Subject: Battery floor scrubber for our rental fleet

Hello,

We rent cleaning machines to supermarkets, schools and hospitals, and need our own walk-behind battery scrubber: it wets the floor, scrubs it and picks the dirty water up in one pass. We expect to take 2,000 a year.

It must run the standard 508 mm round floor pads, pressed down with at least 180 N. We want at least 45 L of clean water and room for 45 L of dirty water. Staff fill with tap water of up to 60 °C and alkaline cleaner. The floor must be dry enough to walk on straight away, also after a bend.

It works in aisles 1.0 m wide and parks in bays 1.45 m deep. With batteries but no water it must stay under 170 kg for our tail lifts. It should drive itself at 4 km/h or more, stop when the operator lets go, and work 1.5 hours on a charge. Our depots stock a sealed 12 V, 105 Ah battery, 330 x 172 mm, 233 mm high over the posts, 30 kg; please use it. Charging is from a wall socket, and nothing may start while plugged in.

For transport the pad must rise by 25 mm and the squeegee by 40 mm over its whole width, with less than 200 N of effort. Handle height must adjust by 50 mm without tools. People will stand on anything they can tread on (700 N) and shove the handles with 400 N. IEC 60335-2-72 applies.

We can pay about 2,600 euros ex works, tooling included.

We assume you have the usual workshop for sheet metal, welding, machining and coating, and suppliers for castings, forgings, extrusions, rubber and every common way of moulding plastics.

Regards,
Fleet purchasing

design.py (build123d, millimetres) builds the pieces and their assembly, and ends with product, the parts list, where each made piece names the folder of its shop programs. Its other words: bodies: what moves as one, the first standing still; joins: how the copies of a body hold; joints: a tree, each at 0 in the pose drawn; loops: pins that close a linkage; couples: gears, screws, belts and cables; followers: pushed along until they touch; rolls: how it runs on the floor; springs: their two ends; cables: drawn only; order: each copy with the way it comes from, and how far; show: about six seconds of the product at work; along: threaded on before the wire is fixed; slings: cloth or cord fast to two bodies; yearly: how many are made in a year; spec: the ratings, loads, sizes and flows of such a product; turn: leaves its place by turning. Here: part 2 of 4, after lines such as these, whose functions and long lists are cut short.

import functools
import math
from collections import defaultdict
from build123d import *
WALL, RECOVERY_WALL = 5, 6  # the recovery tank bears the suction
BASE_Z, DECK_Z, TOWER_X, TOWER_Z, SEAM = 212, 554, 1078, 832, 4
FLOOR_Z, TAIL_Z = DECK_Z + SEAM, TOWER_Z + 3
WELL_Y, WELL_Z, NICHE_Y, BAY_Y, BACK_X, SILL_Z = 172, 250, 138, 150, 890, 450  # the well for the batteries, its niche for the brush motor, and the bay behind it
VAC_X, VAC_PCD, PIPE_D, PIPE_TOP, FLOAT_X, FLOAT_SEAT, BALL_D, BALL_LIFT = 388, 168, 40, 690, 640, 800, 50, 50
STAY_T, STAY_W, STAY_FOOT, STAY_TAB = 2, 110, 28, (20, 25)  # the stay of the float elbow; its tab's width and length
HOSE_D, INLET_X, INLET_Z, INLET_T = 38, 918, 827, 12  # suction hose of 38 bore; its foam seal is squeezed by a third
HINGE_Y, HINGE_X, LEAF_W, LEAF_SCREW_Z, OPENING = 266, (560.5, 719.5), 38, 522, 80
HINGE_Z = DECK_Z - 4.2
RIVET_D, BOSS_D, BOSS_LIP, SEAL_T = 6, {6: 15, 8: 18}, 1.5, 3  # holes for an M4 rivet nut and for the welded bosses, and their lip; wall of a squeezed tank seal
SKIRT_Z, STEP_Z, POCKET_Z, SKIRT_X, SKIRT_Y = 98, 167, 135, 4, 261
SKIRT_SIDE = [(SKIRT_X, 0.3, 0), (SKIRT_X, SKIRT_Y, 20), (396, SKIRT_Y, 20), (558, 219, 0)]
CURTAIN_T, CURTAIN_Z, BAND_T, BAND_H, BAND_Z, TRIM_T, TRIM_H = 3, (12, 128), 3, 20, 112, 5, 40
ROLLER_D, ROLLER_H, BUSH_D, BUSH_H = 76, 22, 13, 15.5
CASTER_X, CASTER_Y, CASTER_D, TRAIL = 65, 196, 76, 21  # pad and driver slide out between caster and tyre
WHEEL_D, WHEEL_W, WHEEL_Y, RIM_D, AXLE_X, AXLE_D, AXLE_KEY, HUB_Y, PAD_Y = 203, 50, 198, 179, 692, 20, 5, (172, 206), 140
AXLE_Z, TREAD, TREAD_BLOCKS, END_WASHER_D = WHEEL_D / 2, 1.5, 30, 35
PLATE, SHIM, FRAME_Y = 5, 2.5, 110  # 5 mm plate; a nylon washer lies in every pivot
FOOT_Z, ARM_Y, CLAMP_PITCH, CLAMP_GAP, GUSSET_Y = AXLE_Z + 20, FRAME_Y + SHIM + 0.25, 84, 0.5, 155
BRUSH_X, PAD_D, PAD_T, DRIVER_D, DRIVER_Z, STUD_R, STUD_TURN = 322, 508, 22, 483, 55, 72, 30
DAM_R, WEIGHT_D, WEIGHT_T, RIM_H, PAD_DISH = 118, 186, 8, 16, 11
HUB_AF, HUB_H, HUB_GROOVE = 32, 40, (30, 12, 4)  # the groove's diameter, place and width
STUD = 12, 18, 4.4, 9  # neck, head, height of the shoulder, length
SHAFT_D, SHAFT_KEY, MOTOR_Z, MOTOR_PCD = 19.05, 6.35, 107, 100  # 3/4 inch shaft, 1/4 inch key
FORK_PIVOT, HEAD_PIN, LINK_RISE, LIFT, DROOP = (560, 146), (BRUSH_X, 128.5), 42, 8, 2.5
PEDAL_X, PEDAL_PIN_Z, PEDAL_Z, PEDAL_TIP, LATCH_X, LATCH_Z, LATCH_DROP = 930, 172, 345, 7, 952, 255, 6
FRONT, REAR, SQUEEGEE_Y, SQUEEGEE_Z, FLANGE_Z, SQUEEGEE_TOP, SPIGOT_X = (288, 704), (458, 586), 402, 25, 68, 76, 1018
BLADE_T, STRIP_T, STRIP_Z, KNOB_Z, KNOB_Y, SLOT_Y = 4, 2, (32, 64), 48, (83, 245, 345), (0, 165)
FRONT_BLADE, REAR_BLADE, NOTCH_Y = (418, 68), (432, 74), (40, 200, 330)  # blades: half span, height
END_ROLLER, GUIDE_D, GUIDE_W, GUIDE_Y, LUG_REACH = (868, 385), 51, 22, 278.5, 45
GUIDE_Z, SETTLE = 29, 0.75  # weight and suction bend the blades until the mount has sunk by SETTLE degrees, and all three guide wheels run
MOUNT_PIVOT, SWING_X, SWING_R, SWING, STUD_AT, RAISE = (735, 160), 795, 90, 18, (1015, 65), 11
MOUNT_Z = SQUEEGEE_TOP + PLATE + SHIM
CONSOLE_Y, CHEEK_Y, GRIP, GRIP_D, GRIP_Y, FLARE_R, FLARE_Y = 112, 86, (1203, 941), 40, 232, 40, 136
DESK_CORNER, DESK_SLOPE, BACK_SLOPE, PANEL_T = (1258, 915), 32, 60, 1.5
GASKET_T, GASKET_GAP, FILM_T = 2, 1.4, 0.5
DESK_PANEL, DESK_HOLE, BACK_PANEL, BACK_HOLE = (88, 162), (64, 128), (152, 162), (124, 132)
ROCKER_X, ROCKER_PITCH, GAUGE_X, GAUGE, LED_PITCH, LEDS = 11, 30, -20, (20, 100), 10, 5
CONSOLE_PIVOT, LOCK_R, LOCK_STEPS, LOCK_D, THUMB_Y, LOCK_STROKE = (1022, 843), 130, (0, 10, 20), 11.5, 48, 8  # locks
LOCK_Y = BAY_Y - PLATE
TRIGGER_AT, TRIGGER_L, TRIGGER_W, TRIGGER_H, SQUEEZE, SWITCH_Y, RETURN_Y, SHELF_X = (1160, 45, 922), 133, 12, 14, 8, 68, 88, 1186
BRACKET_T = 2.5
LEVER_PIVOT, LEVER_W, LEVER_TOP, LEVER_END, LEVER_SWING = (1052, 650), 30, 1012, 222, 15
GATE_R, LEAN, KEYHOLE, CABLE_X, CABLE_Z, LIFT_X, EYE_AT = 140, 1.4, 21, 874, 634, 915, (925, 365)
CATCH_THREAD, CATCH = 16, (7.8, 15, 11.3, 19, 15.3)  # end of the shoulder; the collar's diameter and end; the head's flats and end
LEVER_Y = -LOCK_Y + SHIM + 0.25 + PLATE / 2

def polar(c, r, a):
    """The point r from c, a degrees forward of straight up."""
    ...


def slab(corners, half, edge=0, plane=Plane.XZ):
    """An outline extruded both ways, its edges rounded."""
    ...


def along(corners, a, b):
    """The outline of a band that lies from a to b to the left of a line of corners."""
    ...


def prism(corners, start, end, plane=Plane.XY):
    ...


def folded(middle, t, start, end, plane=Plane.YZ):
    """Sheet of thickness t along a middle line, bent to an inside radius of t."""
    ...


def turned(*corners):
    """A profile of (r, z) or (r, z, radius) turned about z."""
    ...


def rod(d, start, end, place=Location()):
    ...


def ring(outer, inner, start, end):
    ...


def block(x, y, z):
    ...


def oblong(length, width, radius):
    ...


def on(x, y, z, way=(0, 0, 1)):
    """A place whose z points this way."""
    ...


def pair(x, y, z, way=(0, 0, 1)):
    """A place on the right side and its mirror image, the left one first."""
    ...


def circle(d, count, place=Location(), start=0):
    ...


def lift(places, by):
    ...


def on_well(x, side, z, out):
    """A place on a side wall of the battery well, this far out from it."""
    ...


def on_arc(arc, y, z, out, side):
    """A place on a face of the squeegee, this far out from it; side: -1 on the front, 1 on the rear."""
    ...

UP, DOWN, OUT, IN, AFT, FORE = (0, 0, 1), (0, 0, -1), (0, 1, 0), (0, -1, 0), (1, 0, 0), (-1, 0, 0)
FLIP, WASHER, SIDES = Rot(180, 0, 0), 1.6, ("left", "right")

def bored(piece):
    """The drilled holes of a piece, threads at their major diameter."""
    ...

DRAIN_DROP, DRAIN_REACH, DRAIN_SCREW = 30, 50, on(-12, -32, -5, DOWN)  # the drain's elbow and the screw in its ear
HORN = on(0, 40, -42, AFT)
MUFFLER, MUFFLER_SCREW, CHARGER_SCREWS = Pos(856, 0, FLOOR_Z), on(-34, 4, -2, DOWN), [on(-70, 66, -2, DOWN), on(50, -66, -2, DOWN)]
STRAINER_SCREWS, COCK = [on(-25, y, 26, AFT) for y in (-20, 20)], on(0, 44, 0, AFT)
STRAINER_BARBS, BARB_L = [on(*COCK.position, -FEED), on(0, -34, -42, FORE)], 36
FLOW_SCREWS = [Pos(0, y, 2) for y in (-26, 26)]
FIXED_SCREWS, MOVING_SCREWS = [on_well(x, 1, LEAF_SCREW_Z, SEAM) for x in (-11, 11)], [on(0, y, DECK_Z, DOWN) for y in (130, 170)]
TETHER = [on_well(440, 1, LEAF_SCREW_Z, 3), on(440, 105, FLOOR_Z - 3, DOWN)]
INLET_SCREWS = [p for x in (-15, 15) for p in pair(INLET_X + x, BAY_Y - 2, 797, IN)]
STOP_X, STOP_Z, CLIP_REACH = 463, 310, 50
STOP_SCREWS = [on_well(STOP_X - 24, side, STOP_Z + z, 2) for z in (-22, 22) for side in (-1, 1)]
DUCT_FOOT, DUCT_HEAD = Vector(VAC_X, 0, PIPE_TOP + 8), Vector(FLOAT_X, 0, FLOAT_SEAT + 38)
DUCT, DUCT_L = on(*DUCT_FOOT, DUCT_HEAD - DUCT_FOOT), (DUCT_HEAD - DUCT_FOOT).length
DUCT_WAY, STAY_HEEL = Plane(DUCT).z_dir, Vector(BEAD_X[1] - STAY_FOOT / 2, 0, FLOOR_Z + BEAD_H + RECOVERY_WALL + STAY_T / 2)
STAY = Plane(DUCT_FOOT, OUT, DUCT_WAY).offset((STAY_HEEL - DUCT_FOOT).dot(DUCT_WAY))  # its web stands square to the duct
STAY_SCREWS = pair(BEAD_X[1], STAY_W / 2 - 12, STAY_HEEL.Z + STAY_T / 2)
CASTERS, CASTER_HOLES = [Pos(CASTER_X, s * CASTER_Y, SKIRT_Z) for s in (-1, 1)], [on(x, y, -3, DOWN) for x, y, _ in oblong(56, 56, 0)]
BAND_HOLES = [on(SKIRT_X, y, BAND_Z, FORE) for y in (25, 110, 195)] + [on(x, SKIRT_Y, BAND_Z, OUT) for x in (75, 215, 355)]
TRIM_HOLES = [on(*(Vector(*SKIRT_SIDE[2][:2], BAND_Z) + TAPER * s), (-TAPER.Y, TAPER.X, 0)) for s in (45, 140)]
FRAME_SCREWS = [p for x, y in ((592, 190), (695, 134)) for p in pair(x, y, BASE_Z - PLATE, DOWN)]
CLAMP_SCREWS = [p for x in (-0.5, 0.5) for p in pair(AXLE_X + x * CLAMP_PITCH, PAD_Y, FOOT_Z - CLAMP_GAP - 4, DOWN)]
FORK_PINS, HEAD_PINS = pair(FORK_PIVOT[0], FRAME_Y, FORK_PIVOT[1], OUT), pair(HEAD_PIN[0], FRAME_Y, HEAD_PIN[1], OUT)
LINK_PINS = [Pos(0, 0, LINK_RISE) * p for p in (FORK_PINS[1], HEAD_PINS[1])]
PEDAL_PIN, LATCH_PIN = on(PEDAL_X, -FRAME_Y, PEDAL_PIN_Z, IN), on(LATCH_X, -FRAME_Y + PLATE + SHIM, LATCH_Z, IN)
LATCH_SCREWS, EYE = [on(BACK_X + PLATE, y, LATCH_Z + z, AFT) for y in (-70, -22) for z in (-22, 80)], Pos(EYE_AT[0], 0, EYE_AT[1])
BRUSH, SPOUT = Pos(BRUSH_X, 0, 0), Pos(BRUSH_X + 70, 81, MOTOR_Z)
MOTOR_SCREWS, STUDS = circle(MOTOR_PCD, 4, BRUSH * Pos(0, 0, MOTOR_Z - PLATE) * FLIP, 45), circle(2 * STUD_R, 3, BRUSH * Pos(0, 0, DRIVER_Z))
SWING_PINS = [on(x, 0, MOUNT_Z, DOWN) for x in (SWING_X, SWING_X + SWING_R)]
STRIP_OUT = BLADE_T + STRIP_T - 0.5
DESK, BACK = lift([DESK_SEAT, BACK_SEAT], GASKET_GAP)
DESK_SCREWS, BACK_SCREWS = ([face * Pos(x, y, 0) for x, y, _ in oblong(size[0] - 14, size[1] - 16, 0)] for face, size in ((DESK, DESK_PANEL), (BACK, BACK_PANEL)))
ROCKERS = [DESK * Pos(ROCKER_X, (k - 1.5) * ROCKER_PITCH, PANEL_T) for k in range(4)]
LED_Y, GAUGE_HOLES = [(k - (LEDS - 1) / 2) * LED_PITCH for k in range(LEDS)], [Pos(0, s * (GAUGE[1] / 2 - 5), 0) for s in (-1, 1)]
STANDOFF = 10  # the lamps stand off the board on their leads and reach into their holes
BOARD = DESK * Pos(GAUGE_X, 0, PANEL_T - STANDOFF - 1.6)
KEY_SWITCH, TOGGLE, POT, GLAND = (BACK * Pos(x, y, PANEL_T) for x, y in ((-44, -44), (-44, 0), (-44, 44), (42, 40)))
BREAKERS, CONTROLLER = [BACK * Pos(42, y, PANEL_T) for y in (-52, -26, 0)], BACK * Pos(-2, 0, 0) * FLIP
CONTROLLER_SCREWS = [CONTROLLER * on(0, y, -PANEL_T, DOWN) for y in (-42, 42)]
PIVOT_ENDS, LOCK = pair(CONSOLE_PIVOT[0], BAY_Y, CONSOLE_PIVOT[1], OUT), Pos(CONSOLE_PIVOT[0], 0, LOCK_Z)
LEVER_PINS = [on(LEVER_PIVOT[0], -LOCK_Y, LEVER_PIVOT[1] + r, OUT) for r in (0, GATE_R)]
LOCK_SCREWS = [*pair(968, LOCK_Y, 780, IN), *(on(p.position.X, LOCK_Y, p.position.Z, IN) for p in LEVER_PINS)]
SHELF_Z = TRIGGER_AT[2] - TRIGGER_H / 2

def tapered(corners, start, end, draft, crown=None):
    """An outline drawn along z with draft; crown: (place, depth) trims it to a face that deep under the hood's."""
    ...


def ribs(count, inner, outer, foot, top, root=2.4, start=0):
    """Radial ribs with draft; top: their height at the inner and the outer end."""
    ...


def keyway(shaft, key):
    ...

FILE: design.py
def make_hubcap():
    """The bead of its sleeve snaps over the end washer of the axle."""
    r, w, z = RIM_D / 2, WHEEL_W / 2 - 2, HUB_Y[1] - WHEEL_Y
    sleeve = [(END_WASHER_D / 2 + d, h) for d, h in ((-0.2, w + 4.6), (0.1, z), (-0.5, z - 0.6), (-0.5, z - 1.1), (0.4, z - 2.6), (1.6, z - 2.6), (1.9, w + 4.6))]
    return turned((r - 5.8, w - 4), (r - 4, w - 4), (r - 3.8, w), (r - 1, w), (r - 1.1, w + 2.6, 1.5), (35, w + 7, 300), (0, w + 7), (0, w + 4.6), *sleeve, (35, w + 4.6, 297.6), (r - 6, w + 0.6))


def make_roller():
    """A dished wheel, open underneath."""
    r, h, bore, hub = ROLLER_D / 2, ROLLER_H, BUSH_D / 2 + 0.1, BUSH_H - 0.4
    return turned((bore, 0), (bore + 2.8, 0), (bore + 3, 10), (24, 10), (27.5, h - 3), (r - 3.4, h - 3, 2), (r - 3, 0), (r, 0), (r - 0.4, h, 5), (25.5, h, 1.5), (22, 13, 1),
                  (10.2, 13), (10, hub), (bore + 0.15, hub))


def make_guide_wheel():
    r, w = GUIDE_D / 2, GUIDE_W
    half = [(5.2, 0), (8, 0), (8.2, w / 2 - 1.5), (r - 3.6, w / 2 - 1.5, 1), (r - 3.3, 0), (r - 0.2, 0, 2.5)]
    return turned(*half, (r, w / 2), *[(c[0], w - c[1], *c[2:]) for c in half[::-1]], (5.1, w / 2))


def hub_blank():
    d, z, width = HUB_GROOVE
    return hexagon(HUB_AF, DRIVER_Z, DRIVER_Z + HUB_H) - ring(2 * HUB_AF, d, DRIVER_Z + z, DRIVER_Z + z + width)


def make_drive_hub():
    """Takes the key; the drive plate is moulded round its flats and into its groove"""
    return hub_blank() - keyway(SHAFT_D, SHAFT_KEY)


def make_drive_plate():
    """The studs enter the wide ends of three keyholes and click past a springy finger; the pad's drag keeps them there"""
    top = DRIVER_Z + 4
    with BuildPart() as p:
        add(turned((0, DRIVER_Z), (100, DRIVER_Z), (99.7, top + 8), (97, top + 8), (96.8, top), (0, top)))
        add(tapered(hexagon_outline(HUB_AF + 8), top, top + 28, 1))
        add(ribs(3, 12, 98, top - 1, (top + 26, top + 7), 2.8, 20) + ribs(3, 12, 98, top - 1, (top + 26, top + 7), 2.8, 65))
        add(hub_blank(), mode=Mode.SUBTRACT)
        with BuildSketch(Plane.XY.offset(DRIVER_Z)):
            with PolarLocations(0, 3):
                SlotArc(CenterArc((0, 0), STUD_R, -STUD_TURN, STUD_TURN, mode=Mode.PRIVATE), 12.4)
                SlotArc(CenterArc((0, 0), STUD_R + 10.7, -18, 20, mode=Mode.PRIVATE), 3)
            with PolarLocations(STUD_R + 7, 3, 2):
                SlotCenterToCenter(7.4, 3)
            with PolarLocations(STUD_R + 7.3, 3, -2.8):
                Circle(1.9, mode=Mode.SUBTRACT)
            with PolarLocations(STUD_R, 3, -STUD_TURN):
                Circle(9.5)
        extrude(amount=4, taper=-0.6, mode=Mode.SUBTRACT)
    return p.part


def make_stud():
    neck, head, shoulder, length = STUD
    return turned((3, 0), (neck / 2, 0), (neck / 2, shoulder), (head / 2, shoulder), (head / 2, length - 1), (head / 2 - 1, length), (3, length))


def make_pad_driver():
    """Water falls inside the dam, is flung against it and runs through the holes at its foot to the pad, which the spikes drive"""
    r, z, seat = DRIVER_D / 2, PAD_T, PAD_T + PAD_DISH
    with BuildPart() as p:
        add(turned((40, seat), (43.8, seat), (44.2, DRIVER_Z - 4), (90, DRIVER_Z - 4), (97, z), (r, z), (r - 0.3, z + RIM_H), (r - 3.7, z + RIM_H), (r - 4, z + 4), (100, z + 4), (93, DRIVER_Z),
                   (41.3, DRIVER_Z), (41, seat + 3), (40, seat + 3)))
        add([rib - turned((0, 0), (104, 0), (91, DRIVER_Z), (0, DRIVER_Z)) for rib in ribs(12, 92, r - 2, z + 3, (z + 31, z + RIM_H - 1), 2.8)])
        add(turned((DAM_R, z + 3), (DAM_R + 3, z + 3), (DAM_R + 2.7, z + 28), (DAM_R + 0.3, z + 28)))
        with Locations(*(q for d in range(260, 461, 50) for q in circle(d, 24, Pos(0, 0, z - 1.5), d / 10))):
            Cone(0.8, 2, 3)
        with Locations(*circle(2 * DAM_R - 11, 12, Pos(0, 0, z + 2), 15)):
            Cone(5, 5.2, 4, mode=Mode.SUBTRACT)
        with Locations(*circle(2 * STUD_R, 3, Pos(0, 0, DRIVER_Z - 2))):
            Hole(3.3, 2)
    return p.part


def make_pad_retainer():
    """Its four hooks snap into the driver, and it draws the pad's middle up into the hub: it stays 4 mm off the floor when the pad is worn out"""
    z = PAD_T + 3.1
    hook = slab([(36.7, 6, 0), (39.3, 6, 0), (39.55, z, 0), (40.5, z, 0), (40.5, z + 0.8, 0), (39, z + 5, 0), (37.2, z + 5, 0)], 6)
    hook &= prism([(-5.3, 6, 0), (5.3, 6, 0), (5, z + 5, 0), (-5, z + 5, 0)], 30, 45, Plane.YZ)
    with BuildPart() as p:
        add(turned((30, 4), (65, 4), (64.9, 6.5), (30.1, 6.5)))
        with PolarLocations(0, 4):
            add(hook)
            add(slab([(39.27, 4, 0), (43, 4, 0), (43, 6.6, 0), (39.3, 6.6, 0)], 5.4), mode=Mode.SUBTRACT)
    return p.part


def make_trigger():
    """A bar of H section with a thumb-wide end; it pivots at its origin and reaches along y."""
    w, h = TRIGGER_W / 2, TRIGGER_H / 2
    bar = [(-w, -w, 5.5), (w, -w, 5.5), (w, TRIGGER_L - 16, 20), (w + 2, TRIGGER_L, 4), (1 - w, TRIGGER_L, 4), (2 - w, TRIGGER_L - 30, 60), (-w, 75, 60)]
    with BuildPart() as p:
        add(tapered(bar, 0, h, 1))
        for y0, y1 in ((5.5, 40), (42.5, 72), (74.5, TRIGGER_L - 4)):
            add(tapered([(2.7 - w + 2 * (y0 > 70), y0, 1), (w - 2.7, y0, 1), (w - 2.7, y1, 1), (2.7 - w + 2 * (y0 > 70), y1, 1)], h, 1.3, 1), mode=Mode.SUBTRACT)
        mirror(about=Plane.XY)
        add(rod(6, w - 1, w + 3, on(0, RETURN_Y - TRIGGER_AT[1], 0, AFT)))
        Hole(2.5)
    return p.part


# ================================================================ sheet steel
def pierced(parts, holes, *cuts):
    """Sheet with round holes, given as (places, diameter), and other cuts."""
    with BuildPart() as p:
        add(parts)
        add([rod(d, -7, 7, q) for places, d in holes for q in places] + list(cuts), mode=Mode.SUBTRACT)
    return p.part


def slot(place, radius, start, sweep, width):
    """A curved slot about the z of this place."""
    with BuildPart() as p:
        with BuildSketch():
            SlotArc(CenterArc((0, 0), radius, start, sweep, mode=Mode.PRIVATE), width)
        extrude(amount=7, both=True)
    return place * p.part


def make_frame(side):
    """Stands between tank and transaxle, and carries the pivots of brush lift and squeegee"""
    y, low, high = FRAME_Y - PLATE / 2, FOOT_Z + 2 * PLATE, BASE_Z - 2 * PLATE
    part = folded([(side * 165, FOOT_Z + PLATE / 2), (side * y, FOOT_Z + PLATE / 2), (side * y, BASE_Z - PLATE / 2), (side * 213, BASE_Z - PLATE / 2)], PLATE, 540, 760)
    part &= slab([(545, low, 10), (637, low, 0), (637, 100, 0), (754, 100, 0), (754, high, 12), (715, high, 0), (715, 220, 0), (566, 220, 0), (566, high, 0), (545, high, 10)], 250)
    return pierced(part, [(FORK_PINS + LINK_PINS[:1], 8.2), (FRAME_SCREWS + lift(CLAMP_SCREWS, -4), 9), (pair(MOUNT_PIVOT[0], FRAME_Y, MOUNT_PIVOT[1], OUT), 16.3)])


def make_frame_left():
    return make_frame(-1)


def make_frame_right():
    return make_frame(1)


def make_frame_gusset():
    """Welded in between the flanges of a frame, it props the upper one straight down onto the axle's pad"""
    low, high = FOOT_Z + PLATE, BASE_Z - PLATE
    return prism([(666, low, 0), (712, low, 0), (712, high, 0), (575, high, 0), (575, high - 12, 5)], -PLATE, 0, Plane.XZ)


def make_axle_clamp():
    """Its ears stand off the frame, so that the screws draw it tight on the transaxle"""
    z = 18 - CLAMP_GAP
    part = folded([(-55, z), (-22.2, z), (-22.2, -22), (22.2, -22), (22.2, z), (55, z)], 4, -15, 15, Plane.XZ)
    return pierced(part, [([Pos(x * CLAMP_PITCH, 0, z) for x in (-0.5, 0.5)], 9)])


def make_fork():
    """Its left arm runs on to the pedal"""
    y = ARM_Y + PLATE / 2
    front = [(555, 166, 60), (306, 143, 14), (306, 114, 14), (430, 114, 0), (430, 100, 0), (530, 100, 0), (530, 114, 0)]
    left = front + [(575, 128, 30), (650, 166, 60), (PEDAL_X + 15, 158, 13), (PEDAL_X + 15, 186, 13), (910, 186, 30), (880, 181, 30), (640, 194, 60)]
    part = folded([(-y, 200), (-y, 106.5), (y, 106.5), (y, 200)], PLATE, 300, 950)
    part &= prism(left, 0, 130, Plane.XZ) + prism(front[1:] + [(576, 132, 12), (576, 164, 14)], -130, 0, Plane.XZ)
    return pierced(part, [(lift([*FORK_PINS, *HEAD_PINS, PEDAL_PIN], PLATE), 10.3)])

def make_link():
    """Keeps the head level as it rises"""
    ends = [(p.position.X, p.position.Z) for p in LINK_PINS]
    with BuildPart() as p:
        with BuildSketch(Plane.XZ.offset(-ARM_Y)):
            SlotCenterPoint((Vector(ends[0]) + Vector(ends[1])) / 2, ends[0], 24)
            with Locations(*ends):
                Circle(10.3 / 2, mode=Mode.SUBTRACT)
        extrude(amount=-PLATE)
    return p.part

def make_cradle():
    y, z, top = FRAME_Y - PLATE / 2, MOTOR_Z - PLATE / 2, HEAD_PIN[1] + LINK_RISE + 15
    part = folded([(-y, top), (-y, z), (y, z), (y, top)], PLATE, BRUSH_X - 85, BRUSH_X + 85)
    part &= BRUSH * slab([(-90, 90, 0), (90, 90, 0), (90, 130, 0), (16, top - 1, 14), (-16, top - 1, 14), (-90, 130, 0)], 120)
    return pierced(part, [(HEAD_PINS + LINK_PINS[1:], 8.2), (MOTOR_SCREWS, 10.5), ([SPOUT], 12), ([BRUSH * Pos(0, 0, MOTOR_Z)], 50.5)])


def make_head_weight():
    """Brings the load on the pad to 210 N"""
    return pierced(ring(WEIGHT_D, 52, 0, WEIGHT_T), [(circle(MOTOR_PCD, 4, Pos(0, 0, WEIGHT_T / 2), 45), 10.5)])


def make_pedal():
    """Trodden to the end of its slot, it tips back, and as the foot lets go a notch catches the latch screw; trodden and pushed forward, it is free.
    The slot runs on below the screw, so that the head follows floor and pad wear by 10 mm"""
    x, y, about = PEDAL_X, PLATE / 2 - FRAME_Y, lambda c: Pos(c[0], y, c[1]) * Rot(90, 0, 0)
    part = folded([(y, 150), (y, PEDAL_Z - PLATE / 2), (-50, PEDAL_Z - PLATE / 2)], PLATE, x - 30, x + 70)
    part &= slab([(x - 14, PEDAL_PIN_Z - 14, 13), (x + 14, PEDAL_PIN_Z - 14, 13), (x + 45, 228, 20), (x + 60, 325, 20), (x + 60, 350, 0), (x - 12, 350, 0), (x - 12, 325, 20), (x - 28, 270, 30)], 120)
    pin, reach = (x, PEDAL_PIN_Z), Vector(LATCH_X, LATCH_Z) - Vector(FORK_PIVOT)
    end = Vector(FORK_PIVOT) + reach.rotate(Axis.Z, LIFT) - Vector(pin)
    rest, trodden = (math.degrees(math.atan2(v.Y, v.X)) for v in (reach, end))
    notch = about(pin) * Rot(0, 0, trodden + PEDAL_TIP) * Pos(end.length - LATCH_DROP / 2, 0, 0) * extrude(SlotCenterToCenter(LATCH_DROP, 10.3), PLATE, both=True)
    return pierced(part, [([PEDAL_PIN], 8.2)], slot(about(FORK_PIVOT), reach.length, rest - DROOP, DROOP + LIFT, 10.3), slot(about(pin), end.length, trodden, PEDAL_TIP, 10.3), notch)


def make_pedal_pad():
    return prism(oblong(66, 46, 5), 0, 4)


def make_latch_bracket():
    """Its tall foot spreads the pedal's load over the tank's wall, and the tab at its top leads the squeegee's lift cable"""
    x, y, low, z = BACK_X + PLATE / 2, LATCH_PIN.position.Y + PLATE / 2, LATCH_Z - 36, EYE_AT[1] - PLATE / 2
    foot = [(-84, low, 0), (14, low, 8), (14, z - 14, 0), (-84, z - 14, 8)]
    parts = [folded([(x, -80), (x, y), (LATCH_X + 16, y)], PLATE, low, LATCH_Z + 19, Plane.XY), prism(foot, BACK_X, BACK_X + PLATE, Plane.YZ),
             folded([(x, z - 20), (x, z), (EYE_AT[0] + 14, z)], PLATE, -14, 14, Plane.XZ)]
    return pierced(parts, [(LATCH_SCREWS, 9), ([LATCH_PIN], 8.2), ([EYE], 10)])


def make_battery_stop():
    """Keeps the batteries back, and carries the contactors"""
    half = on_well(STOP_X - 1, 1, STOP_Z, 1) * folded([(-36, 0), (0, 0), (0, 200)], 2, -43, 43, Plane.XZ) & block((0, 900), (0, 300), (0, 600))
    return pierced([half, half.mirror(Plane.XZ)], [(STOP_SCREWS, 6.6)], *bored("Battery stop"))


def make_inlet_bracket():
    y, z = BAY_Y - 1, INLET_Z - 1
    return pierced(folded([(-y, 783), (-y, z), (y, z), (y, 783)], 2, INLET_X - 30, INLET_X + 30), [(INLET_SCREWS, 6.6), ([Pos(INLET_X, 0, z)], HOSE_D)])


def make_float_stay():
    """Props the float elbow on the middle bead, so that a push on the cage doesn't lever the standpipe in its seat; its tab is clamped under the pipe"""
    (width, length), top, heel = STAY_TAB, -(PIPE_D + STAY_T) / 2, STAY.to_local_coords(STAY_HEEL).Y
    middle = [STAY_HEEL + (STAY_FOOT, 0, 0), STAY_HEEL, *(STAY.from_local_coords((0, top, z)) for z in (0, length))]
    half = [(STAY_W / 2, heel - STAY_FOOT, 0), (STAY_W / 2, heel + 15, 10), (width / 2, top - 15, 10), (width / 2, 0, 0)]
    part = folded([(p.X, p.Z) for p in middle], STAY_T, -STAY_W, STAY_W, Plane.XZ) & slab(half + [(-u, v, r) for u, v, r in half[::-1]], 50, plane=STAY)
    return pierced(part, [(STAY_SCREWS, 6.6)])


def hinge_leaf(middle):
    """A strap with a knuckle curled downward round an M8 pin"""
    with BuildPart() as p:
        add(folded([*middle, (HINGE_Y, DECK_Z + SEAM / 2)], SEAM, -LEAF_W / 2, LEAF_W / 2))
        with BuildSketch(Plane.XZ.offset(-HINGE_Y)):
            with Locations((0, DECK_Z + SEAM / 2)):
                Rectangle(LEAF_W, SEAM)
        revolve(axis=Axis((0, HINGE_Y, HINGE_Z), FORE), revolution_arc=280)
    return p.part


def make_fixed_leaf():
    leg = [(on_well(0, 1, z, SEAM / 2).position.Y, z) for z in (LEAF_SCREW_Z - 13, DECK_Z + SEAM / 2)]
    return pierced(hinge_leaf(leg), [(FIXED_SCREWS, 6.6)])


def make_moving_leaf():
    return pierced(hinge_leaf([(116, DECK_Z + SEAM / 2)]), [(MOVING_SCREWS, 6.6)])


def make_mount():
    y, z, (px, pz) = FRAME_Y - PLATE - 3, MOUNT_Z + PLATE / 2, MOUNT_PIVOT
    part = folded([(-y, 190), (-y, z), (y, z), (y, 190)], PLATE, 700, 930)
    part &= slab([(772, 70, 0), (930, 70, 0), (930, MOUNT_Z + PLATE, 0), (850, MOUNT_Z + PLATE, 0), (850, 125, 10), (px + 2, pz + 26, 17), (px - 26, pz - 2, 17), (772, 115, 10)], 120)
    part &= prism([(700, -120, 0), (850, -120, 0), (850, 7.5 - y, 0), (903, -30, 10), (903, 30, 10), (850, y - 7.5, 0), (850, 120, 0), (700, 120, 0)], 70, 200)
    return pierced(part, [(SWING_PINS, 8.2), (pair(px, y, pz, OUT), 16.3)])


def make_swing_plate():
    """It hangs from the lift cable by its middle, which draws it straight as it rises; its waist passes the trodden pedal.
    Open slots let the squeegee come off when the two knobs are slack"""
    x, y = STUD_AT
    half = [(SWING_X - 20, 16, 14), (SWING_X + SWING_R - 5, 45, 40), (930, 36, 60), (x - 23, 36, 14), (x - 19, 90, 14), (x + 25, 90, 8), (x + 25, y + 4.5, 2), (x - 4.5, y + 4.5, 4.4), (x - 4.5, y - 4.5, 4.4), (x + 25, y - 4.5, 2),
            (x + 25, 25, 6), (SPIGOT_X - 25, 25, 24)]
    part = prism(half + [(u, -v, r) for u, v, r in half[::-1]], SQUEEGEE_TOP, SQUEEGEE_TOP + PLATE)
    return pierced(part, [(lift(SWING_PINS[:1], PLATE), 10.3), ([Pos(LIFT_X, 0, SQUEEGEE_TOP)], 5)], slot(Pos(SWING_X, 0, SQUEEGEE_TOP), SWING_R, -SWING, 2 * SWING, 10.3))


def make_wheel_lug():
    part = slab([(0, STRIP_Z[0] + 3, 0), (0, STRIP_Z[1] - 3, 0), (-12, STRIP_Z[1] - 3, 6), (-LUG_REACH - 17, GUIDE_Z + 3, 11), (-LUG_REACH - 2, GUIDE_Z - 16, 11)], 1.5)
    return pierced(part, [([on(-LUG_REACH, 0, GUIDE_Z, OUT)], 8.2)])


def make_lock_plate():
    x, z = CONSOLE_PIVOT
    part = prism([(1036, 632, 12), (1068, 632, 12), (1066, 832, 12), (x + 14, z + 15, 12), (x - 14, z + 15, 12), (x - 20, 822, 10), (952, 800, 12), (952, 705, 12)], -PLATE, 0, Plane.XZ)
    flat = lambda places: [on(p.position.X, 0, p.position.Z, OUT) for p in places]
    locks = [on(u, 0, v, OUT) for u, v in (polar(CONSOLE_PIVOT, LOCK_R, 180 - a) for a in LOCK_STEPS)]
    return pierced(part, [(flat(LOCK_SCREWS[1:2]), 9), (flat(LEVER_PINS + PIVOT_ENDS[1:]), 8.5), (locks, LOCK_D + 0.5)], *bored("Lock plate"))


def make_lever():
    """It swings on the lower screw, and its curved slot runs on the shoulder of the catch. The cable leans it inward, so that the round end of the slot
    drops over the catch's collar; 35 N outward at the grip frees it. The keyhole passes the catch's head at assembly"""
    (x, z), w, gate = LEVER_PIVOT, LEVER_W / 2, LEVER_PIVOT[1] + GATE_R
    root = [(x - 60, z - 26, 0), (x + 22, z - 26, 12), (x + 22, gate + 15, 20), (x + w, gate + 35, 20), (x + w, 900, 0), (x - w, 900, 0), (x - w, gate + 17, 8),
            (x - 60, gate + 11, 12), (x - 52, gate - 32, 12), (x - 18, gate - 51, 12), (x - 18, z + 14, 12), (x - 60, z + 14, 0)]
    with BuildPart() as p:
        add([slab(root, PLATE / 2, plane=Plane.XZ.offset(-LEVER_Y)),
             folded([(LEVER_Y, 900), (LEVER_Y, LEVER_TOP - PLATE / 2), (-LEVER_END, LEVER_TOP - PLATE / 2)], PLATE, x - w, x + w),
             folded([(x - 60, LEVER_Y), (CABLE_X, LEVER_Y), (CABLE_X, 12)], PLATE, z - 26, z + 14, Plane.XY)])
        with BuildSketch(Plane.XZ.offset(-LEVER_Y)):
            with Locations((x, gate - KEYHOLE / 2)):
                SlotCenterToCenter(KEYHOLE, 10.3, rotation=90)
            for place, d in ((LEVER_PIVOT, 10.3), (polar(LEVER_PIVOT, GATE_R, LEVER_SWING), CATCH[1] + 0.4), ((x, gate - KEYHOLE), 22.6)):
                with Locations(place):
                    Circle(d / 2)
        extrude(amount=PLATE, both=True, mode=Mode.SUBTRACT)
    return pierced(p.part, [([on(CABLE_X, 0, CABLE_Z, AFT)], 5)], slot(Pos(x, LEVER_Y, z) * Rot(90, 0, 0), GATE_R, 90, LEVER_SWING, 10.3))


def make_trigger_bracket(side):
    """Its upright edge stops the trigger; the rear flange carries switch and spring"""
    s, t, x = (-1, 1)[SIDES.index(side)], BRACKET_T, TRIGGER_AT[0] - TRIGGER_W / 2
    y, z, low, span = CONSOLE_Y - WALL - t / 2, SHELF_Z - t / 2, SHELF_Z - 2 * t, lambda a, b: sorted((-s * a, -s * b))
    upright = [(1119, 897, 5), (1160, 878, 5), (1178, 878, 5), (1178, low, 0), (x + 4, low, 0), (x + 4, low - 4, 1.9), (x, low - 4, 1.9), (x, 927, 1), (1140, 927, 5), (1119, 912, 5)]
    parts = [prism(upright, *span(y - t / 2, y + t / 2), Plane.XZ),
             folded([(s * y, low - 5), (s * y, z), (s * 60, z)], t, x + 4, 1178),
             prism([(x - 3, s * 36, 5), (1178, s * 36, 5), (1178, s * 98, 0), (x + 4, s * 98, 0), (x + 4, s * 60, 3), (x - 3, s * 53, 3)], SHELF_Z - t, SHELF_Z),
             folded([(1170, z), (SHELF_X + t / 2, z), (SHELF_X + t / 2, 934)], t, *span(58, 98), Plane.XZ)]
    return pierced(parts, [([Pos(TRIGGER_AT[0], s * TRIGGER_AT[1], z)], 5.8)], *bored(f"Trigger bracket {side}"))


def make_trigger_bracket_left():
    return make_trigger_bracket("left")


def make_trigger_bracket_right():
    return make_trigger_bracket("right")


def make_switch_panel():
    holes = [(DESK_SCREWS, 4.5), ([BOARD * Pos(0, y, STANDOFF) for y in LED_Y], 4.2), ([BOARD * p * Pos(0, 0, STANDOFF) for p in GAUGE_HOLES], 4.2)]
    return pierced(DESK * prism(oblong(*DESK_PANEL, 5), 0, PANEL_T), holes, *(p * prism(oblong(37, 21, 0), -5, 5) for p in ROCKERS))


def make_rear_panel():
    holes = [(BACK_SCREWS + CONTROLLER_SCREWS, 4.5), ([KEY_SWITCH], 16.3), ([TOGGLE, *BREAKERS], 12.3), ([POT], 10.3), ([GLAND], 32.3)]
    return pierced(BACK * prism(oblong(*BACK_PANEL, 5), 0, PANEL_T), holes)


def panel_gasket(panel, hole, face, screws):
    """Foam, squeezed by 30%"""
    return pierced(face * (prism(oblong(*panel, 5), -GASKET_T, 0) - prism(oblong(*hole, 5), -GASKET_T, 0)), [(screws, 4.5)])


def make_switch_gasket():
    return panel_gasket(DESK_PANEL, DESK_HOLE, DESK, DESK_SCREWS)


def make_rear_gasket():
    return panel_gasket(BACK_PANEL, BACK_HOLE, BACK, BACK_SCREWS)


def make_gauge_window():
    """Clear, self-adhesive film that seals the holes of the lamps and standoffs."""
    return prism(oblong(16, GAUGE[1] + 6, 3), 0, FILM_T)


def make_gauge_board():
    return pierced(prism(oblong(*GAUGE, 0), 0, 1.6), [(GAUGE_HOLES, 3.2)])


# ================================================================ skirt bands and squeegee
def skirt_band(inner, t, low, high):
    return prism(along(SKIRT_SIDE, inner, inner + t), low, high)


def make_curtain_right():
    return pierced(skirt_band(0, CURTAIN_T, *CURTAIN_Z), [(BAND_HOLES + TRIM_HOLES, 5)])


def make_curtain_left():
    return make_curtain_right().mirror(Plane.XZ)


def make_curtain_band():
    return pierced(skirt_band(CURTAIN_T, BAND_T, BAND_Z - BAND_H / 2, BAND_Z + BAND_H / 2), [(TRIM_HOLES, 4.5)], *bored("Curtain band"))


def make_bumper_trim():
    return pierced(skirt_band(CURTAIN_T + BAND_T, TRIM_T, BAND_Z - TRIM_H / 2, BAND_Z + TRIM_H / 2), [(lift(TRIM_HOLES, 8), 5)])


def crescent(inset, half, z):
    with BuildSketch(Plane.XY.offset(z), mode=Mode.PRIVATE) as s:
        with Locations((REAR[0], 0)):
            Circle(REAR[1] - inset)
        with Locations((FRONT[0], 0)):
            Circle(FRONT[1] + inset, mode=Mode.SUBTRACT)
        Rectangle(3000, 2 * half, mode=Mode.INTERSECT)
        fillet(s.vertices(), 3)
    return s.sketch


def squeegee_casting():
    """A channel, open downward, that leads air and water to the spigot for a 38 mm hose."""
    with BuildPart() as channel:
        extrude(crescent(7, 330, SQUEEGEE_Z), FLANGE_Z - SQUEEGEE_Z, taper=1.5)
        fillet(channel.edges().group_by(Axis.Z)[-1], 1.5)
    with BuildPart() as p:
        extrude(crescent(0, SQUEEGEE_Y, FLANGE_Z), SQUEEGEE_Z - FLANGE_Z, taper=1)
        extrude(crescent(0, SQUEEGEE_Y, FLANGE_Z), SQUEEGEE_TOP - FLANGE_Z, taper=2)
        add([Pos(END_ROLLER[0], s * END_ROLLER[1], 0) * turned((0, FLANGE_Z), (14, FLANGE_Z), (13.5, SQUEEGEE_TOP + 4), (0, SQUEEGEE_TOP + 4)) for s in (-1, 1)])
        add(Pos(SPIGOT_X, 0, 0) * turned((0, FLANGE_Z), (HOSE_D / 2 + 0.7, FLANGE_Z), (HOSE_D / 2, 112), (0, 112)))
        add(channel.part, mode=Mode.SUBTRACT)
        add(Pos(SPIGOT_X, 0, 0) * turned((0, FLANGE_Z), (16.3, FLANGE_Z), (15.1, 112), (0, 112)), mode=Mode.SUBTRACT)
    return p.part


def make_squeegee_body():
    return squeegee_casting() - bored("Squeegee body")


def band_layout(side, blade):
    """A blade or strip of the squeegee: its arc, inner and outer distance from it, half span, heights, and its slots and notches as (y, z, length, height)."""
    arc, (half, high) = (FRONT, FRONT_BLADE) if side < 0 else (REAR, REAR_BLADE)
    cuts = [(y, KNOB_Z, 7 if blade else 12, 7) for y in {s * (y - 20 * (side > 0)) for y in KNOB_Y for s in (-1, 1)}]
    if side < 0:
        cuts += [(y, 0, 10, 14) for y in {s * y for y in NOTCH_Y for s in (-1, 1)}] if blade else [(y, KNOB_Z, 26, 7) for y in {s * y for y in SLOT_Y for s in (-1, 1)}]
    return (arc, -0.5, BLADE_T - 0.5, half, (0, high), sorted(cuts)) if blade else (arc, BLADE_T - 0.5, STRIP_OUT, half - 12, STRIP_Z, sorted(cuts))


def squeegee_band(side, blade):
    arc, inner, outer, half, (low, high), cuts = band_layout(side, blade)
    sweep = math.degrees(math.asin(half / arc[1]))
    with BuildPart() as p:
        with BuildSketch(Plane(Pos(arc[0], 0, 0) * Rot(0, 0, -sweep) * Rot(90, 0, 0))):
            with Locations((arc[1] + side * (inner + outer) / 2, (low + high) / 2)):
                Rectangle(outer - inner, high - low)
        revolve(axis=Axis((arc[0], 0, 0), UP), revolution_arc=2 * sweep)
        for y, z, length, height in cuts:
            with BuildSketch(Plane(on_arc(arc, y, z, 0, side).position, x_dir=UP, z_dir=Plane(on_arc(arc, y, z, 0, side)).z_dir)):
                RectangleRounded(height, length, 3)
            extrude(amount=8, both=True, mode=Mode.SUBTRACT)
    return p.part


def make_front_blade():
    return squeegee_band(-1, True)


def make_rear_blade():
    return squeegee_band(1, True)


def make_front_strip():
    return squeegee_band(-1, False)


def make_rear_strip():
    return squeegee_band(1, False)

# ================================================================ bar, tube and springs
MOUNT_CLIP_Y = FRAME_Y - PLATE - 5.5 - 0.2

TUBES = {"Roller bush": (BUSH_D, 2, BUSH_H), "Standpipe": (PIPE_D, 2, PIPE_TOP - FLOOR_Z), "Inlet tube": (HOSE_D, 1.5, 55), "Pivot spacer": (25, 4, LOCK_Y - CONSOLE_Y - 0.5),
         "Guide tube": (15, 1.5, 2 * LOCK_Y - 4)}  # outside, wall, length
LOCK_INNER = THUMB_Y - 13
SPRINGS = {"Lock spring": (1, 11, 18, 100, 2 * LOCK_INNER), "Trigger spring": (0.9, 9.5, 7, 30, SHELF_X - TRIGGER_AT[0] - TRIGGER_W / 2)}  # wire, outside, coils, free, fitted


def make_tube(name):
    d, wall, length = TUBES[name]
    return ring(d, d - 2 * wall, 0, length)


def make_spring(name):
    wire, d, _, _, length = SPRINGS[name]
    return ring(d, d - 2 * wire, 0, length)


def make_guide_tube():
    """The thumb pins run in its two slots, which stop them both ways; the lock plates keep it from walking out of the console."""
    with BuildPart() as p:
        add(Pos(0, 0, -TUBES["Guide tube"][2] / 2) * make_tube("Guide tube"))
        with BuildSketch(Plane.XZ):
            with Locations(*((0, s * (THUMB_Y - LOCK_STROKE / 2)) for s in (-1, 1))):
                SlotOverall(LOCK_STROKE + 6.2, 6.2, rotation=90)
        extrude(amount=-10, mode=Mode.SUBTRACT)
    return p.part


def make_lock_pin():
    r, tip = LOCK_D / 2, BAY_Y - 0.5
    return turned((0, LOCK_INNER), (r, LOCK_INNER), (r, tip - 1), (r - 1, tip), (0, tip)) - bored("Lock pin")


def make_lever_catch():
    shoulder, collar, end, flats, top = CATCH
    return turned((0, -CATCH_THREAD), (3.2, -CATCH_THREAD), (4, 0.8 - CATCH_THREAD), (4, -2), (3.2, -2), (3.2, 0), (5, 0), (5, shoulder), (collar / 2, shoulder), (collar / 2, end), (0, end)) + hexagon(flats, end, top)


def make_pivot_shaft():
    return rod(16, -LOCK_Y, LOCK_Y, on(CONSOLE_PIVOT[0], 0, CONSOLE_PIVOT[1], OUT)) - bored("Pivot shaft")


def make_mount_shaft():
    """Two grooves take DIN 6799 clips of size 12."""
    half = [(8, MOUNT_CLIP_Y - 1.35), (6, MOUNT_CLIP_Y - 1.35), (6, MOUNT_CLIP_Y), (8, MOUNT_CLIP_Y), (8, FRAME_Y - 0.5), (7.5, FRAME_Y), (0, FRAME_Y)]
    return turned(*half, *[(r, -z) for r, z in half[::-1]])


def make_inlet_gasket():
    return ring(60, 35, 0, INLET_T)


# ================================================================ bought parts, outsides only
def hexagon_outline(flats):
    return [(*polar((0, 0), flats / math.sqrt(3), 30 + 60 * k), 0) for k in range(6)]


def hexagon(flats, start, end):
    return prism(hexagon_outline(flats), start, end)


def hex_screw(d, length):
    flats, high = {6: (10, 4), 7.94: (12.7, 5.2), 8: (13, 5.3), 9.53: (14.3, 6)}[d]
    return hexagon(flats, 0, high) + rod(d, -length, 0)


def pan_screw(d, length, head, high):
    cross = [block((-a, a), (-b, b), (high / 2, high)) for a, b in ((head / 4, 0.4), (0.4, head / 4))]
    return turned((0, -length), (d / 2, -length), (d / 2, 0), (head / 2, 0), (head / 2, high, high / 2), (0, high)) - cross


def shoulder_screw(d, shoulder, m, thread, head, high):
    return turned((0, -shoulder - thread), (m / 2, -shoulder - thread), (m / 2, -shoulder), (d / 2, -shoulder), (d / 2, 0), (head / 2, 0), (head / 2, high), (0, high)) - hexagon(d / 2, high / 3, high)


def rivet_nut(m):
    """Closed at its inner end, sealed under its countersunk head, and drawn with the bulge that setting gives it."""
    r, deep = RIVET_D / 2, m + 7
    return turned((m / 2, 0), (r + 0.7, 0), (r, -0.7), (r, -WALL), (r + 1.5, -WALL), (r + 1.5, -WALL - 2), (r, -WALL - 2), (r, -deep - 2), (0, -deep - 2), (0, -deep), (m / 2, -deep))


def weld_boss(m):
    """Its brass core is drawn in one with it"""
    r, deep = BOSS_D[m] / 2, m + 8
    return turned((m / 2, 0), (r + BOSS_LIP, 0), (r, -BOSS_LIP), (r, -deep - 3), (0, -deep - 3), (0, -deep), (m / 2, -deep))


def knob(d, lobes, start, end):
    return rod(d, start, end) - [rod(d / 3, start, end, p) for p in circle(1.15 * d, lobes)]


def elbow(stem, drop, spigot, reach, wall=WALL):
    """A push-in tank elbow: its barbed stem goes up through the seal in the wall at z = 0, its spigot points along x."""
    out, r, foot = on(0, 0, -drop, AFT), stem / 2, -drop - stem / 2 - 2
    body = turned((0, foot), (r + 2, foot), (r + 2, -2), (r, -2), (r, wall + 2), (r + 0.8, wall + 2), (r - 0.5, wall + 5), (0, wall + 5))
    body += [rod(spigot, 0, reach, out), out * turned((0, reach - 6), (spigot / 2 + 0.4, reach - 6), (spigot / 2 - 1, reach), (0, reach))]
    return body - rod(spigot - 4, -drop, wall + 6) - rod(spigot - 4, 0, reach, out)


def make_drain_barb():
    """An elbow that points aft, level over batteries and sill; a screw through its ear takes the hose's pull.
    It sits well ahead of the tower, round which the hose curves when the tank opens"""
    x, y, z = DRAIN_SCREW.position
    ear = rod(16, z, 0, Pos(x, y, 0)) + prism([(x - 7, y, 0), (x + 7, y, 0), (7, 0, 0), (-14, 0, 0)], z, -2) - rod(32, z, 0)
    return elbow(32, DRAIN_DROP, 32, DRAIN_REACH, RECOVERY_WALL) + ear - rod(6.6, z, 0, Pos(x, y, 0))


def tank_seal(stem, wall=WALL):
    """A top-hat grommet, drawn free: the elbow squeezes its wall by a sixth."""
    a, b = stem / 2 - 0.3, stem / 2 + SEAL_T + 0.3
    return turned((a, 2), (b + 1.7, 2), (b + 1.7, 0), (b, 0), (b, -wall), (b + 0.7, -wall), (b - 0.7, -wall - 2), (a, -wall - 2))


TERMINALS = {  # diameter, length and places in each part's own frame
    "battery": (16, 18, [on(0, y, 215) for y in (-135, 135)]), "contactor": (5, 8, [on(x, y, 46) for x, y in ((10, -10), (-10, -10), (10, 10), (-10, 10))]),
    "brush motor": (5, 8, [on(0, 62, z, OUT) for z in (280, 305)]), "vacuum motor": (5, 8, [on(x, 44, -140, OUT) for x in (-8, 8)]),
    "transaxle": (5, 8, [on(-80, y, 41) for y in (-70, -55, -40, -25)]), "valve": (4, 8, [on(18, y, -32, AFT) for y in (18, 32)]), "charger": (5, 8, [on(-85, y, -22, FORE) for y in (-15, 0, 15, 30)]),
    "rocker": (3, 5, [on(x, 0, -18, DOWN) for x in (-8, 8)]), "panel": (3, 6, [on(x, 0, -26, DOWN) for x in (-5, 5)]), "switch": (2, 4, [on(x, 0, -18, DOWN) for x in (-3, 3)]),
    "controller": (3, 6, [on(0, 10 * k - 40, 28) for k in range(9)]), "fuse": (8, 14, [on(-32, 0, 16)]),
    "gauge": (0, 0, [on(6.5, y, 0, DOWN) for y in (-37, -32)])}


def posts(kind):
    d, length, places = TERMINALS[kind]
    return [rod(d, -1, length, p) for p in places]


def make_battery():
    return slab(oblong(172, 215, 8), 165, 8).moved(Pos(0, 0, 107.5)) + posts("battery")


def make_transaxle():
    """The brake sits on the motor's end; the knob of its hand release is reached between skirt and left wheel."""
    axle, motor, release = on(0, 0, 0, OUT), on(-80, 0, 0, OUT), on(-116, 0, -14, OUT)
    parts = [rod(36, 3.3 - HUB_Y[0], HUB_Y[0] - 3.3, axle), rod(112, 25, 85, axle), rod(88, 25, 85, motor), block((-80, 0), (25, 85), (-44, 44)), rod(84, -75, 25, motor)]
    parts += [rod(88, -101, -75, motor), rod(8, -226, -95, release), rod(14, -226, -214, release)]
    parts += [slab(oblong(40, 40, 5), 18, plane=Plane.XZ.offset(s * PAD_Y)) for s in (-1, 1)]
    return Part() + parts + posts("transaxle") - rod(AXLE_D + 0.1, -200, 200, axle)


def keyed_shaft(d, start, end, key, keys, thread, ends):
    return rod(d, start, end) - [block((d / 2 - 0.6 * key, d), (-key / 2, key / 2), (z, z + 25)) for z in keys] - [rod(thread, -28, 0, p) for p in ends]


def key(shaft, size):
    return block((shaft / 2 - 0.6 * size, shaft / 2 + 0.4 * size), (0.02 - size / 2, size / 2 - 0.02), (0, 25))


def make_axle_shaft():
    y = HUB_Y[1]
    return keyed_shaft(AXLE_D, -y, y, AXLE_KEY, (HUB_Y[0] + 4, -HUB_Y[0] - 29), 8, (on(0, 0, y), on(0, 0, -y, DOWN)))


def make_brush_motor():
    z = MOTOR_Z
    part = turned((12.55, z - 4), (25, z - 4), (25, z), (80, z), (80, z + 12), (72, z + 12), (72, z + 85), (63, z + 90), (63, z + 235, 10), (0, z + 235), (0, z + 40), (12.55, z + 40))
    return part + posts("brush motor") - [rod(9.53, z, z + 25, p) for p in circle(MOTOR_PCD, 4, start=45)]


def make_brush_shaft():
    return keyed_shaft(SHAFT_D, DRIVER_Z + 0.5, DRIVER_Z + 40, SHAFT_KEY, (DRIVER_Z + 10,), 7.94, (on(0, 0, DRIVER_Z + 0.5, DOWN),)) + rod(25, DRIVER_Z + 40, MOTOR_Z + 40)


def make_vacuum_motor():
    lugs = circle(VAC_PCD, 3)
    part = turned((0, -166), (45, -166, 8), (45, -85), (72.5, -75), (72.5, -5, 4), (0, -5)) + [rod(44, 0, 110, HORN), *posts("vacuum motor")]
    part += [q for p in lugs for q in (rod(18, -10, 0, p), p * block((-16, 0), (-9, 9), (-10, -6)))]
    return part - [rod(36, -60, 0), rod(100, -60, -24), rod(38, 0, 110, HORN), *(rod(6.6, -11, 1, p) for p in lugs)]


def make_muffler():
    """It takes the wet exhaust over the sill, out of the well."""
    part = turned((19, -150), (22, -150), (22, -125), (27, -120), (27, 0), (19, 0))
    return HORN * part + [block((-44, -24), (-6, 50), (-2, 0)), block((-44, -24), (30, 50), (-20, 0))] - rod(6.6, -3, 1, MUFFLER_SCREW)


SOCKETS = [Pos(VAC_X, 0, PIPE_TOP - 15), DUCT * Pos(0, 0, DUCT_L - 68) * Rot(0, 0, 90)]


def make_float_elbow():
    """It leads from the standpipe up to the float, which stands under the lid; its socket lies under water and is cemented."""
    part = rod(PIPE_D + 6, 0, 46, SOCKETS[0]) + rod(PIPE_D, 0, DUCT_L - 53, DUCT)
    return part - [rod(PIPE_D + 0.1, 0, 15, SOCKETS[0]), rod(36, 15, 43, SOCKETS[0]), rod(33, 0, DUCT_L, DUCT)]


def make_float_cage():
    """The ball rises in the cage until it shuts the mouth, at 50 L; the mesh over the slots is not drawn"""
    low, cage = FLOAT_SEAT - BALL_LIFT - BALL_D + 8, Pos(FLOAT_X, 0, 0)
    part = rod(PIPE_D + 6, 0, 60, SOCKETS[1]) + rod(BALL_D + 8, low - 3, DUCT_HEAD.Z + 22, cage)
    rooms = [rod(PIPE_D - 0.09, 0, 15, SOCKETS[1]), rod(33, 0, DUCT_L, DUCT),
             rod(BALL_D + 2, low, FLOAT_SEAT, cage), rod(2 * math.sqrt((BALL_D / 2) ** 2 - 17 ** 2), FLOAT_SEAT, DUCT_HEAD.Z + 19, cage)]
    return part - rooms - [cage * Rot(0, 0, a) * block((-30, 30), (-7, 7), (low + 6, FLOAT_SEAT - 14)) for a in (0, 60, 120)]


def make_valve():
    way = on(0, 0, -32, AFT)
    part = block((-36, 36), (-30, -6), (-2, 0)) + block((-18, 18), (-30, 40), (-52, -2)) + rod(12, -42, 42, way) + posts("valve")
    return part - [rod(8, -42, 42, way), *(rod(6.6, -3, 1, Pos(x, -18, 0)) for x in (-28, 28))]


def make_flow_control():
    """Its knob sets the valve's stem through a push-pull cable, and its own friction washer holds the setting."""
    return block((-10, 10), (-34, 34), (0, 2)) + [rod(32, 0, 24), rod(6, 24, 36)] - [rod(6.6, -3, 1, p) for p in FLOW_SCREWS]


def make_fuse():
    return block((-42, 0), (-10, 10), (2, 16)) + [rod(26, 2, 16), *posts("fuse")] - rod(16, 0, 18)


def worm_clamp(r, tab=0):
    """Its band is drawn tight round a pipe, and round a tab of this width that lies along it."""
    with BuildSketch() as seat:
        Circle(r)
        if tab:
            with Locations((-r - STAY_T / 2, 0)):
                Rectangle(STAY_T, tab)
            make_hull()
    return extrude(offset(seat.sketch, 0.7) - seat.sketch, 9, UP) + block((-10, 10), (r, r + 9), (0, 9))


def make_gland():
    return rod(32, -9, 0) + [hexagon(36, 0, 5), rod(32, 5, 10), hexagon(36, 10, 22)] - rod(25, -9, 22)


def make_strainer():
    """With the cock shut, its bowl unscrews downward in the open bay. Its inlet barb is swivelled toward the tank's outlet; an elbow barb points under the tank to the valve."""
    way, down, drop = on(0, 0, 0, OUT), Pos(STRAINER_BARBS[1].position), -STRAINER_BARBS[1].position.Z
    part = turned((0, -58), (20, -58, 8), (20, -16), (22, -16), (22, 14, 4), (0, 14)) + [block((-28, -25), (-30, 30), (0, 36)), block((-26, 0), (-8, 8), (0, 10))]
    part += [rod(20, -42, 44, way), rod(26, -12, 13, COCK), rod(6, 13, 20, COCK), rod(14, -8, drop, down), *(rod(12, 0, BARB_L, p) for p in STRAINER_BARBS)]
    return part - [rod(8, -40, 50, way), rod(10, -5, drop, down), *(rod(8, 0, BARB_L, p) for p in STRAINER_BARBS), *(rod(6.6, -4, 1, p) for p in STRAINER_SCREWS)]


def make_caster_plate():
    return prism(oblong(70, 70, 6), -3, 0) + rod(44, -9, -3) - [rod(6.6, -4, 4, p) for p in CASTER_HOLES]


def make_caster_fork():
    z = CASTER_D / 2 - SKIRT_Z
    legs = slab([(-22, -9, 0), (26, -9, 0), (TRAIL + 10, z - 10, 8), (TRAIL - 12, z - 10, 8)], 17) - block((-40, 60), (-14, 14), (-90, -12))
    return legs + rod(8, -17, 17, on(TRAIL, 0, z, OUT))


def make_caster_wheel():
    return turned((4.1, -13.5), (CASTER_D / 2, -13.5, 5), (CASTER_D / 2, 13.5, 5), (4.1, 13.5))


def panel_part(bush, length, width, *handle):
    """A part that is nutted through the rear panel: its threaded bush, and its body with two tabs."""
    return block((-length / 2, length / 2), (-width / 2, width / 2), (-26, -PANEL_T)) + [rod(bush, -PANEL_T, 9), *posts("panel"), *handle]


def make_rocker():
    paddle = slab([(-15, 2, 0), (15, 2, 0), (15, 5, 1), (2, 6, 10), (-15, 11, 1)], 9)
    barbs = slab([(-19, -PANEL_T, 0), (-18.4, -7, 0), (18.4, -7, 0), (19, -PANEL_T, 0)], 4)
    return prism(oblong(44, 25, 3), 0, 3) + [block((-18.4, 18.4), (-10.4, 10.4), (-18, 0)), paddle, barbs, *posts("rocker")]


def make_trigger_switch():
    return block((-6, 6), (-6, 6), (-18, -BRACKET_T)) + [rod(8, -BRACKET_T, 7), *posts("switch")] - rod(5.1, -6, 7)


def make_contactor():
    return block((-36, 36), (-10, 10), (0, 4)) + [prism(oblong(44, 44, 5), 0, 46), *posts("contactor")] - [rod(4.5, -1, 5, Pos(x, 0, 0)) for x in (-30, 30)]


def make_controller():
    return block((-22, 22), (-50, 50), (0, 28)) + posts("controller") - [rod(4, 0, 8, Pos(0, y, 0)) for y in (-42, 42)]


def make_charger():
    """Its IEC 60320 C14 inlet lies under a splash flap and faces the open bay, so that the tank stays shut; on the mains, its relay opens the key's line."""
    ears = [p * prism(oblong(22, 26, 4), -2, 0) for p in CHARGER_SCREWS]
    part = block((-85, 78), (-55, 55), (-44, 0)) + [block((78, 86), (-18, 18), (-36, -8)), *ears, *posts("charger")]
    return part - [rod(6.6, -3, 1, p) for p in CHARGER_SCREWS]


def make_cuff_clip():
    part = rod(42, -10, 10) + block((-11, 11), (0, CLIP_REACH), (-10, 10))
    return part - [rod(38, -10, 10), block((-15, 15), (-30, 0), (-10, 10)), block((-8, 8), (0, CLIP_REACH - 2), (-10, 10)), rod(6.6, 0, CLIP_REACH, on(0, 0, 0, OUT))]


def make_lever_grip():
    end = Plane((LEVER_PIVOT[0], 0, LEVER_TOP - PLATE / 2), AFT, IN)
    return prism(oblong(LEVER_W + 3, PLATE + 3, 2), 11 - LEVER_Y, LEVER_END + 1.5, end) - prism(oblong(LEVER_W - 1, PLATE - 0.3, 0), 0, LEVER_END, end)


def make_tether():
    a, b = (p.position for p in TETHER)
    loop = [*((on_well(0, 1, z, 1.5).position.Y, z, r) for z, r in ((a.Z + 10, 0), (452, 19))), (b.Y + 24, 452, 19), (b.Y + 24, b.Z + 1.5, 6), (b.Y - 10, b.Z + 1.5, 0)]
    return pierced(prism(along(loop, -1.5, 1.5), a.X - 10, a.X + 10, Plane.YZ), [(TETHER, 6.6)])
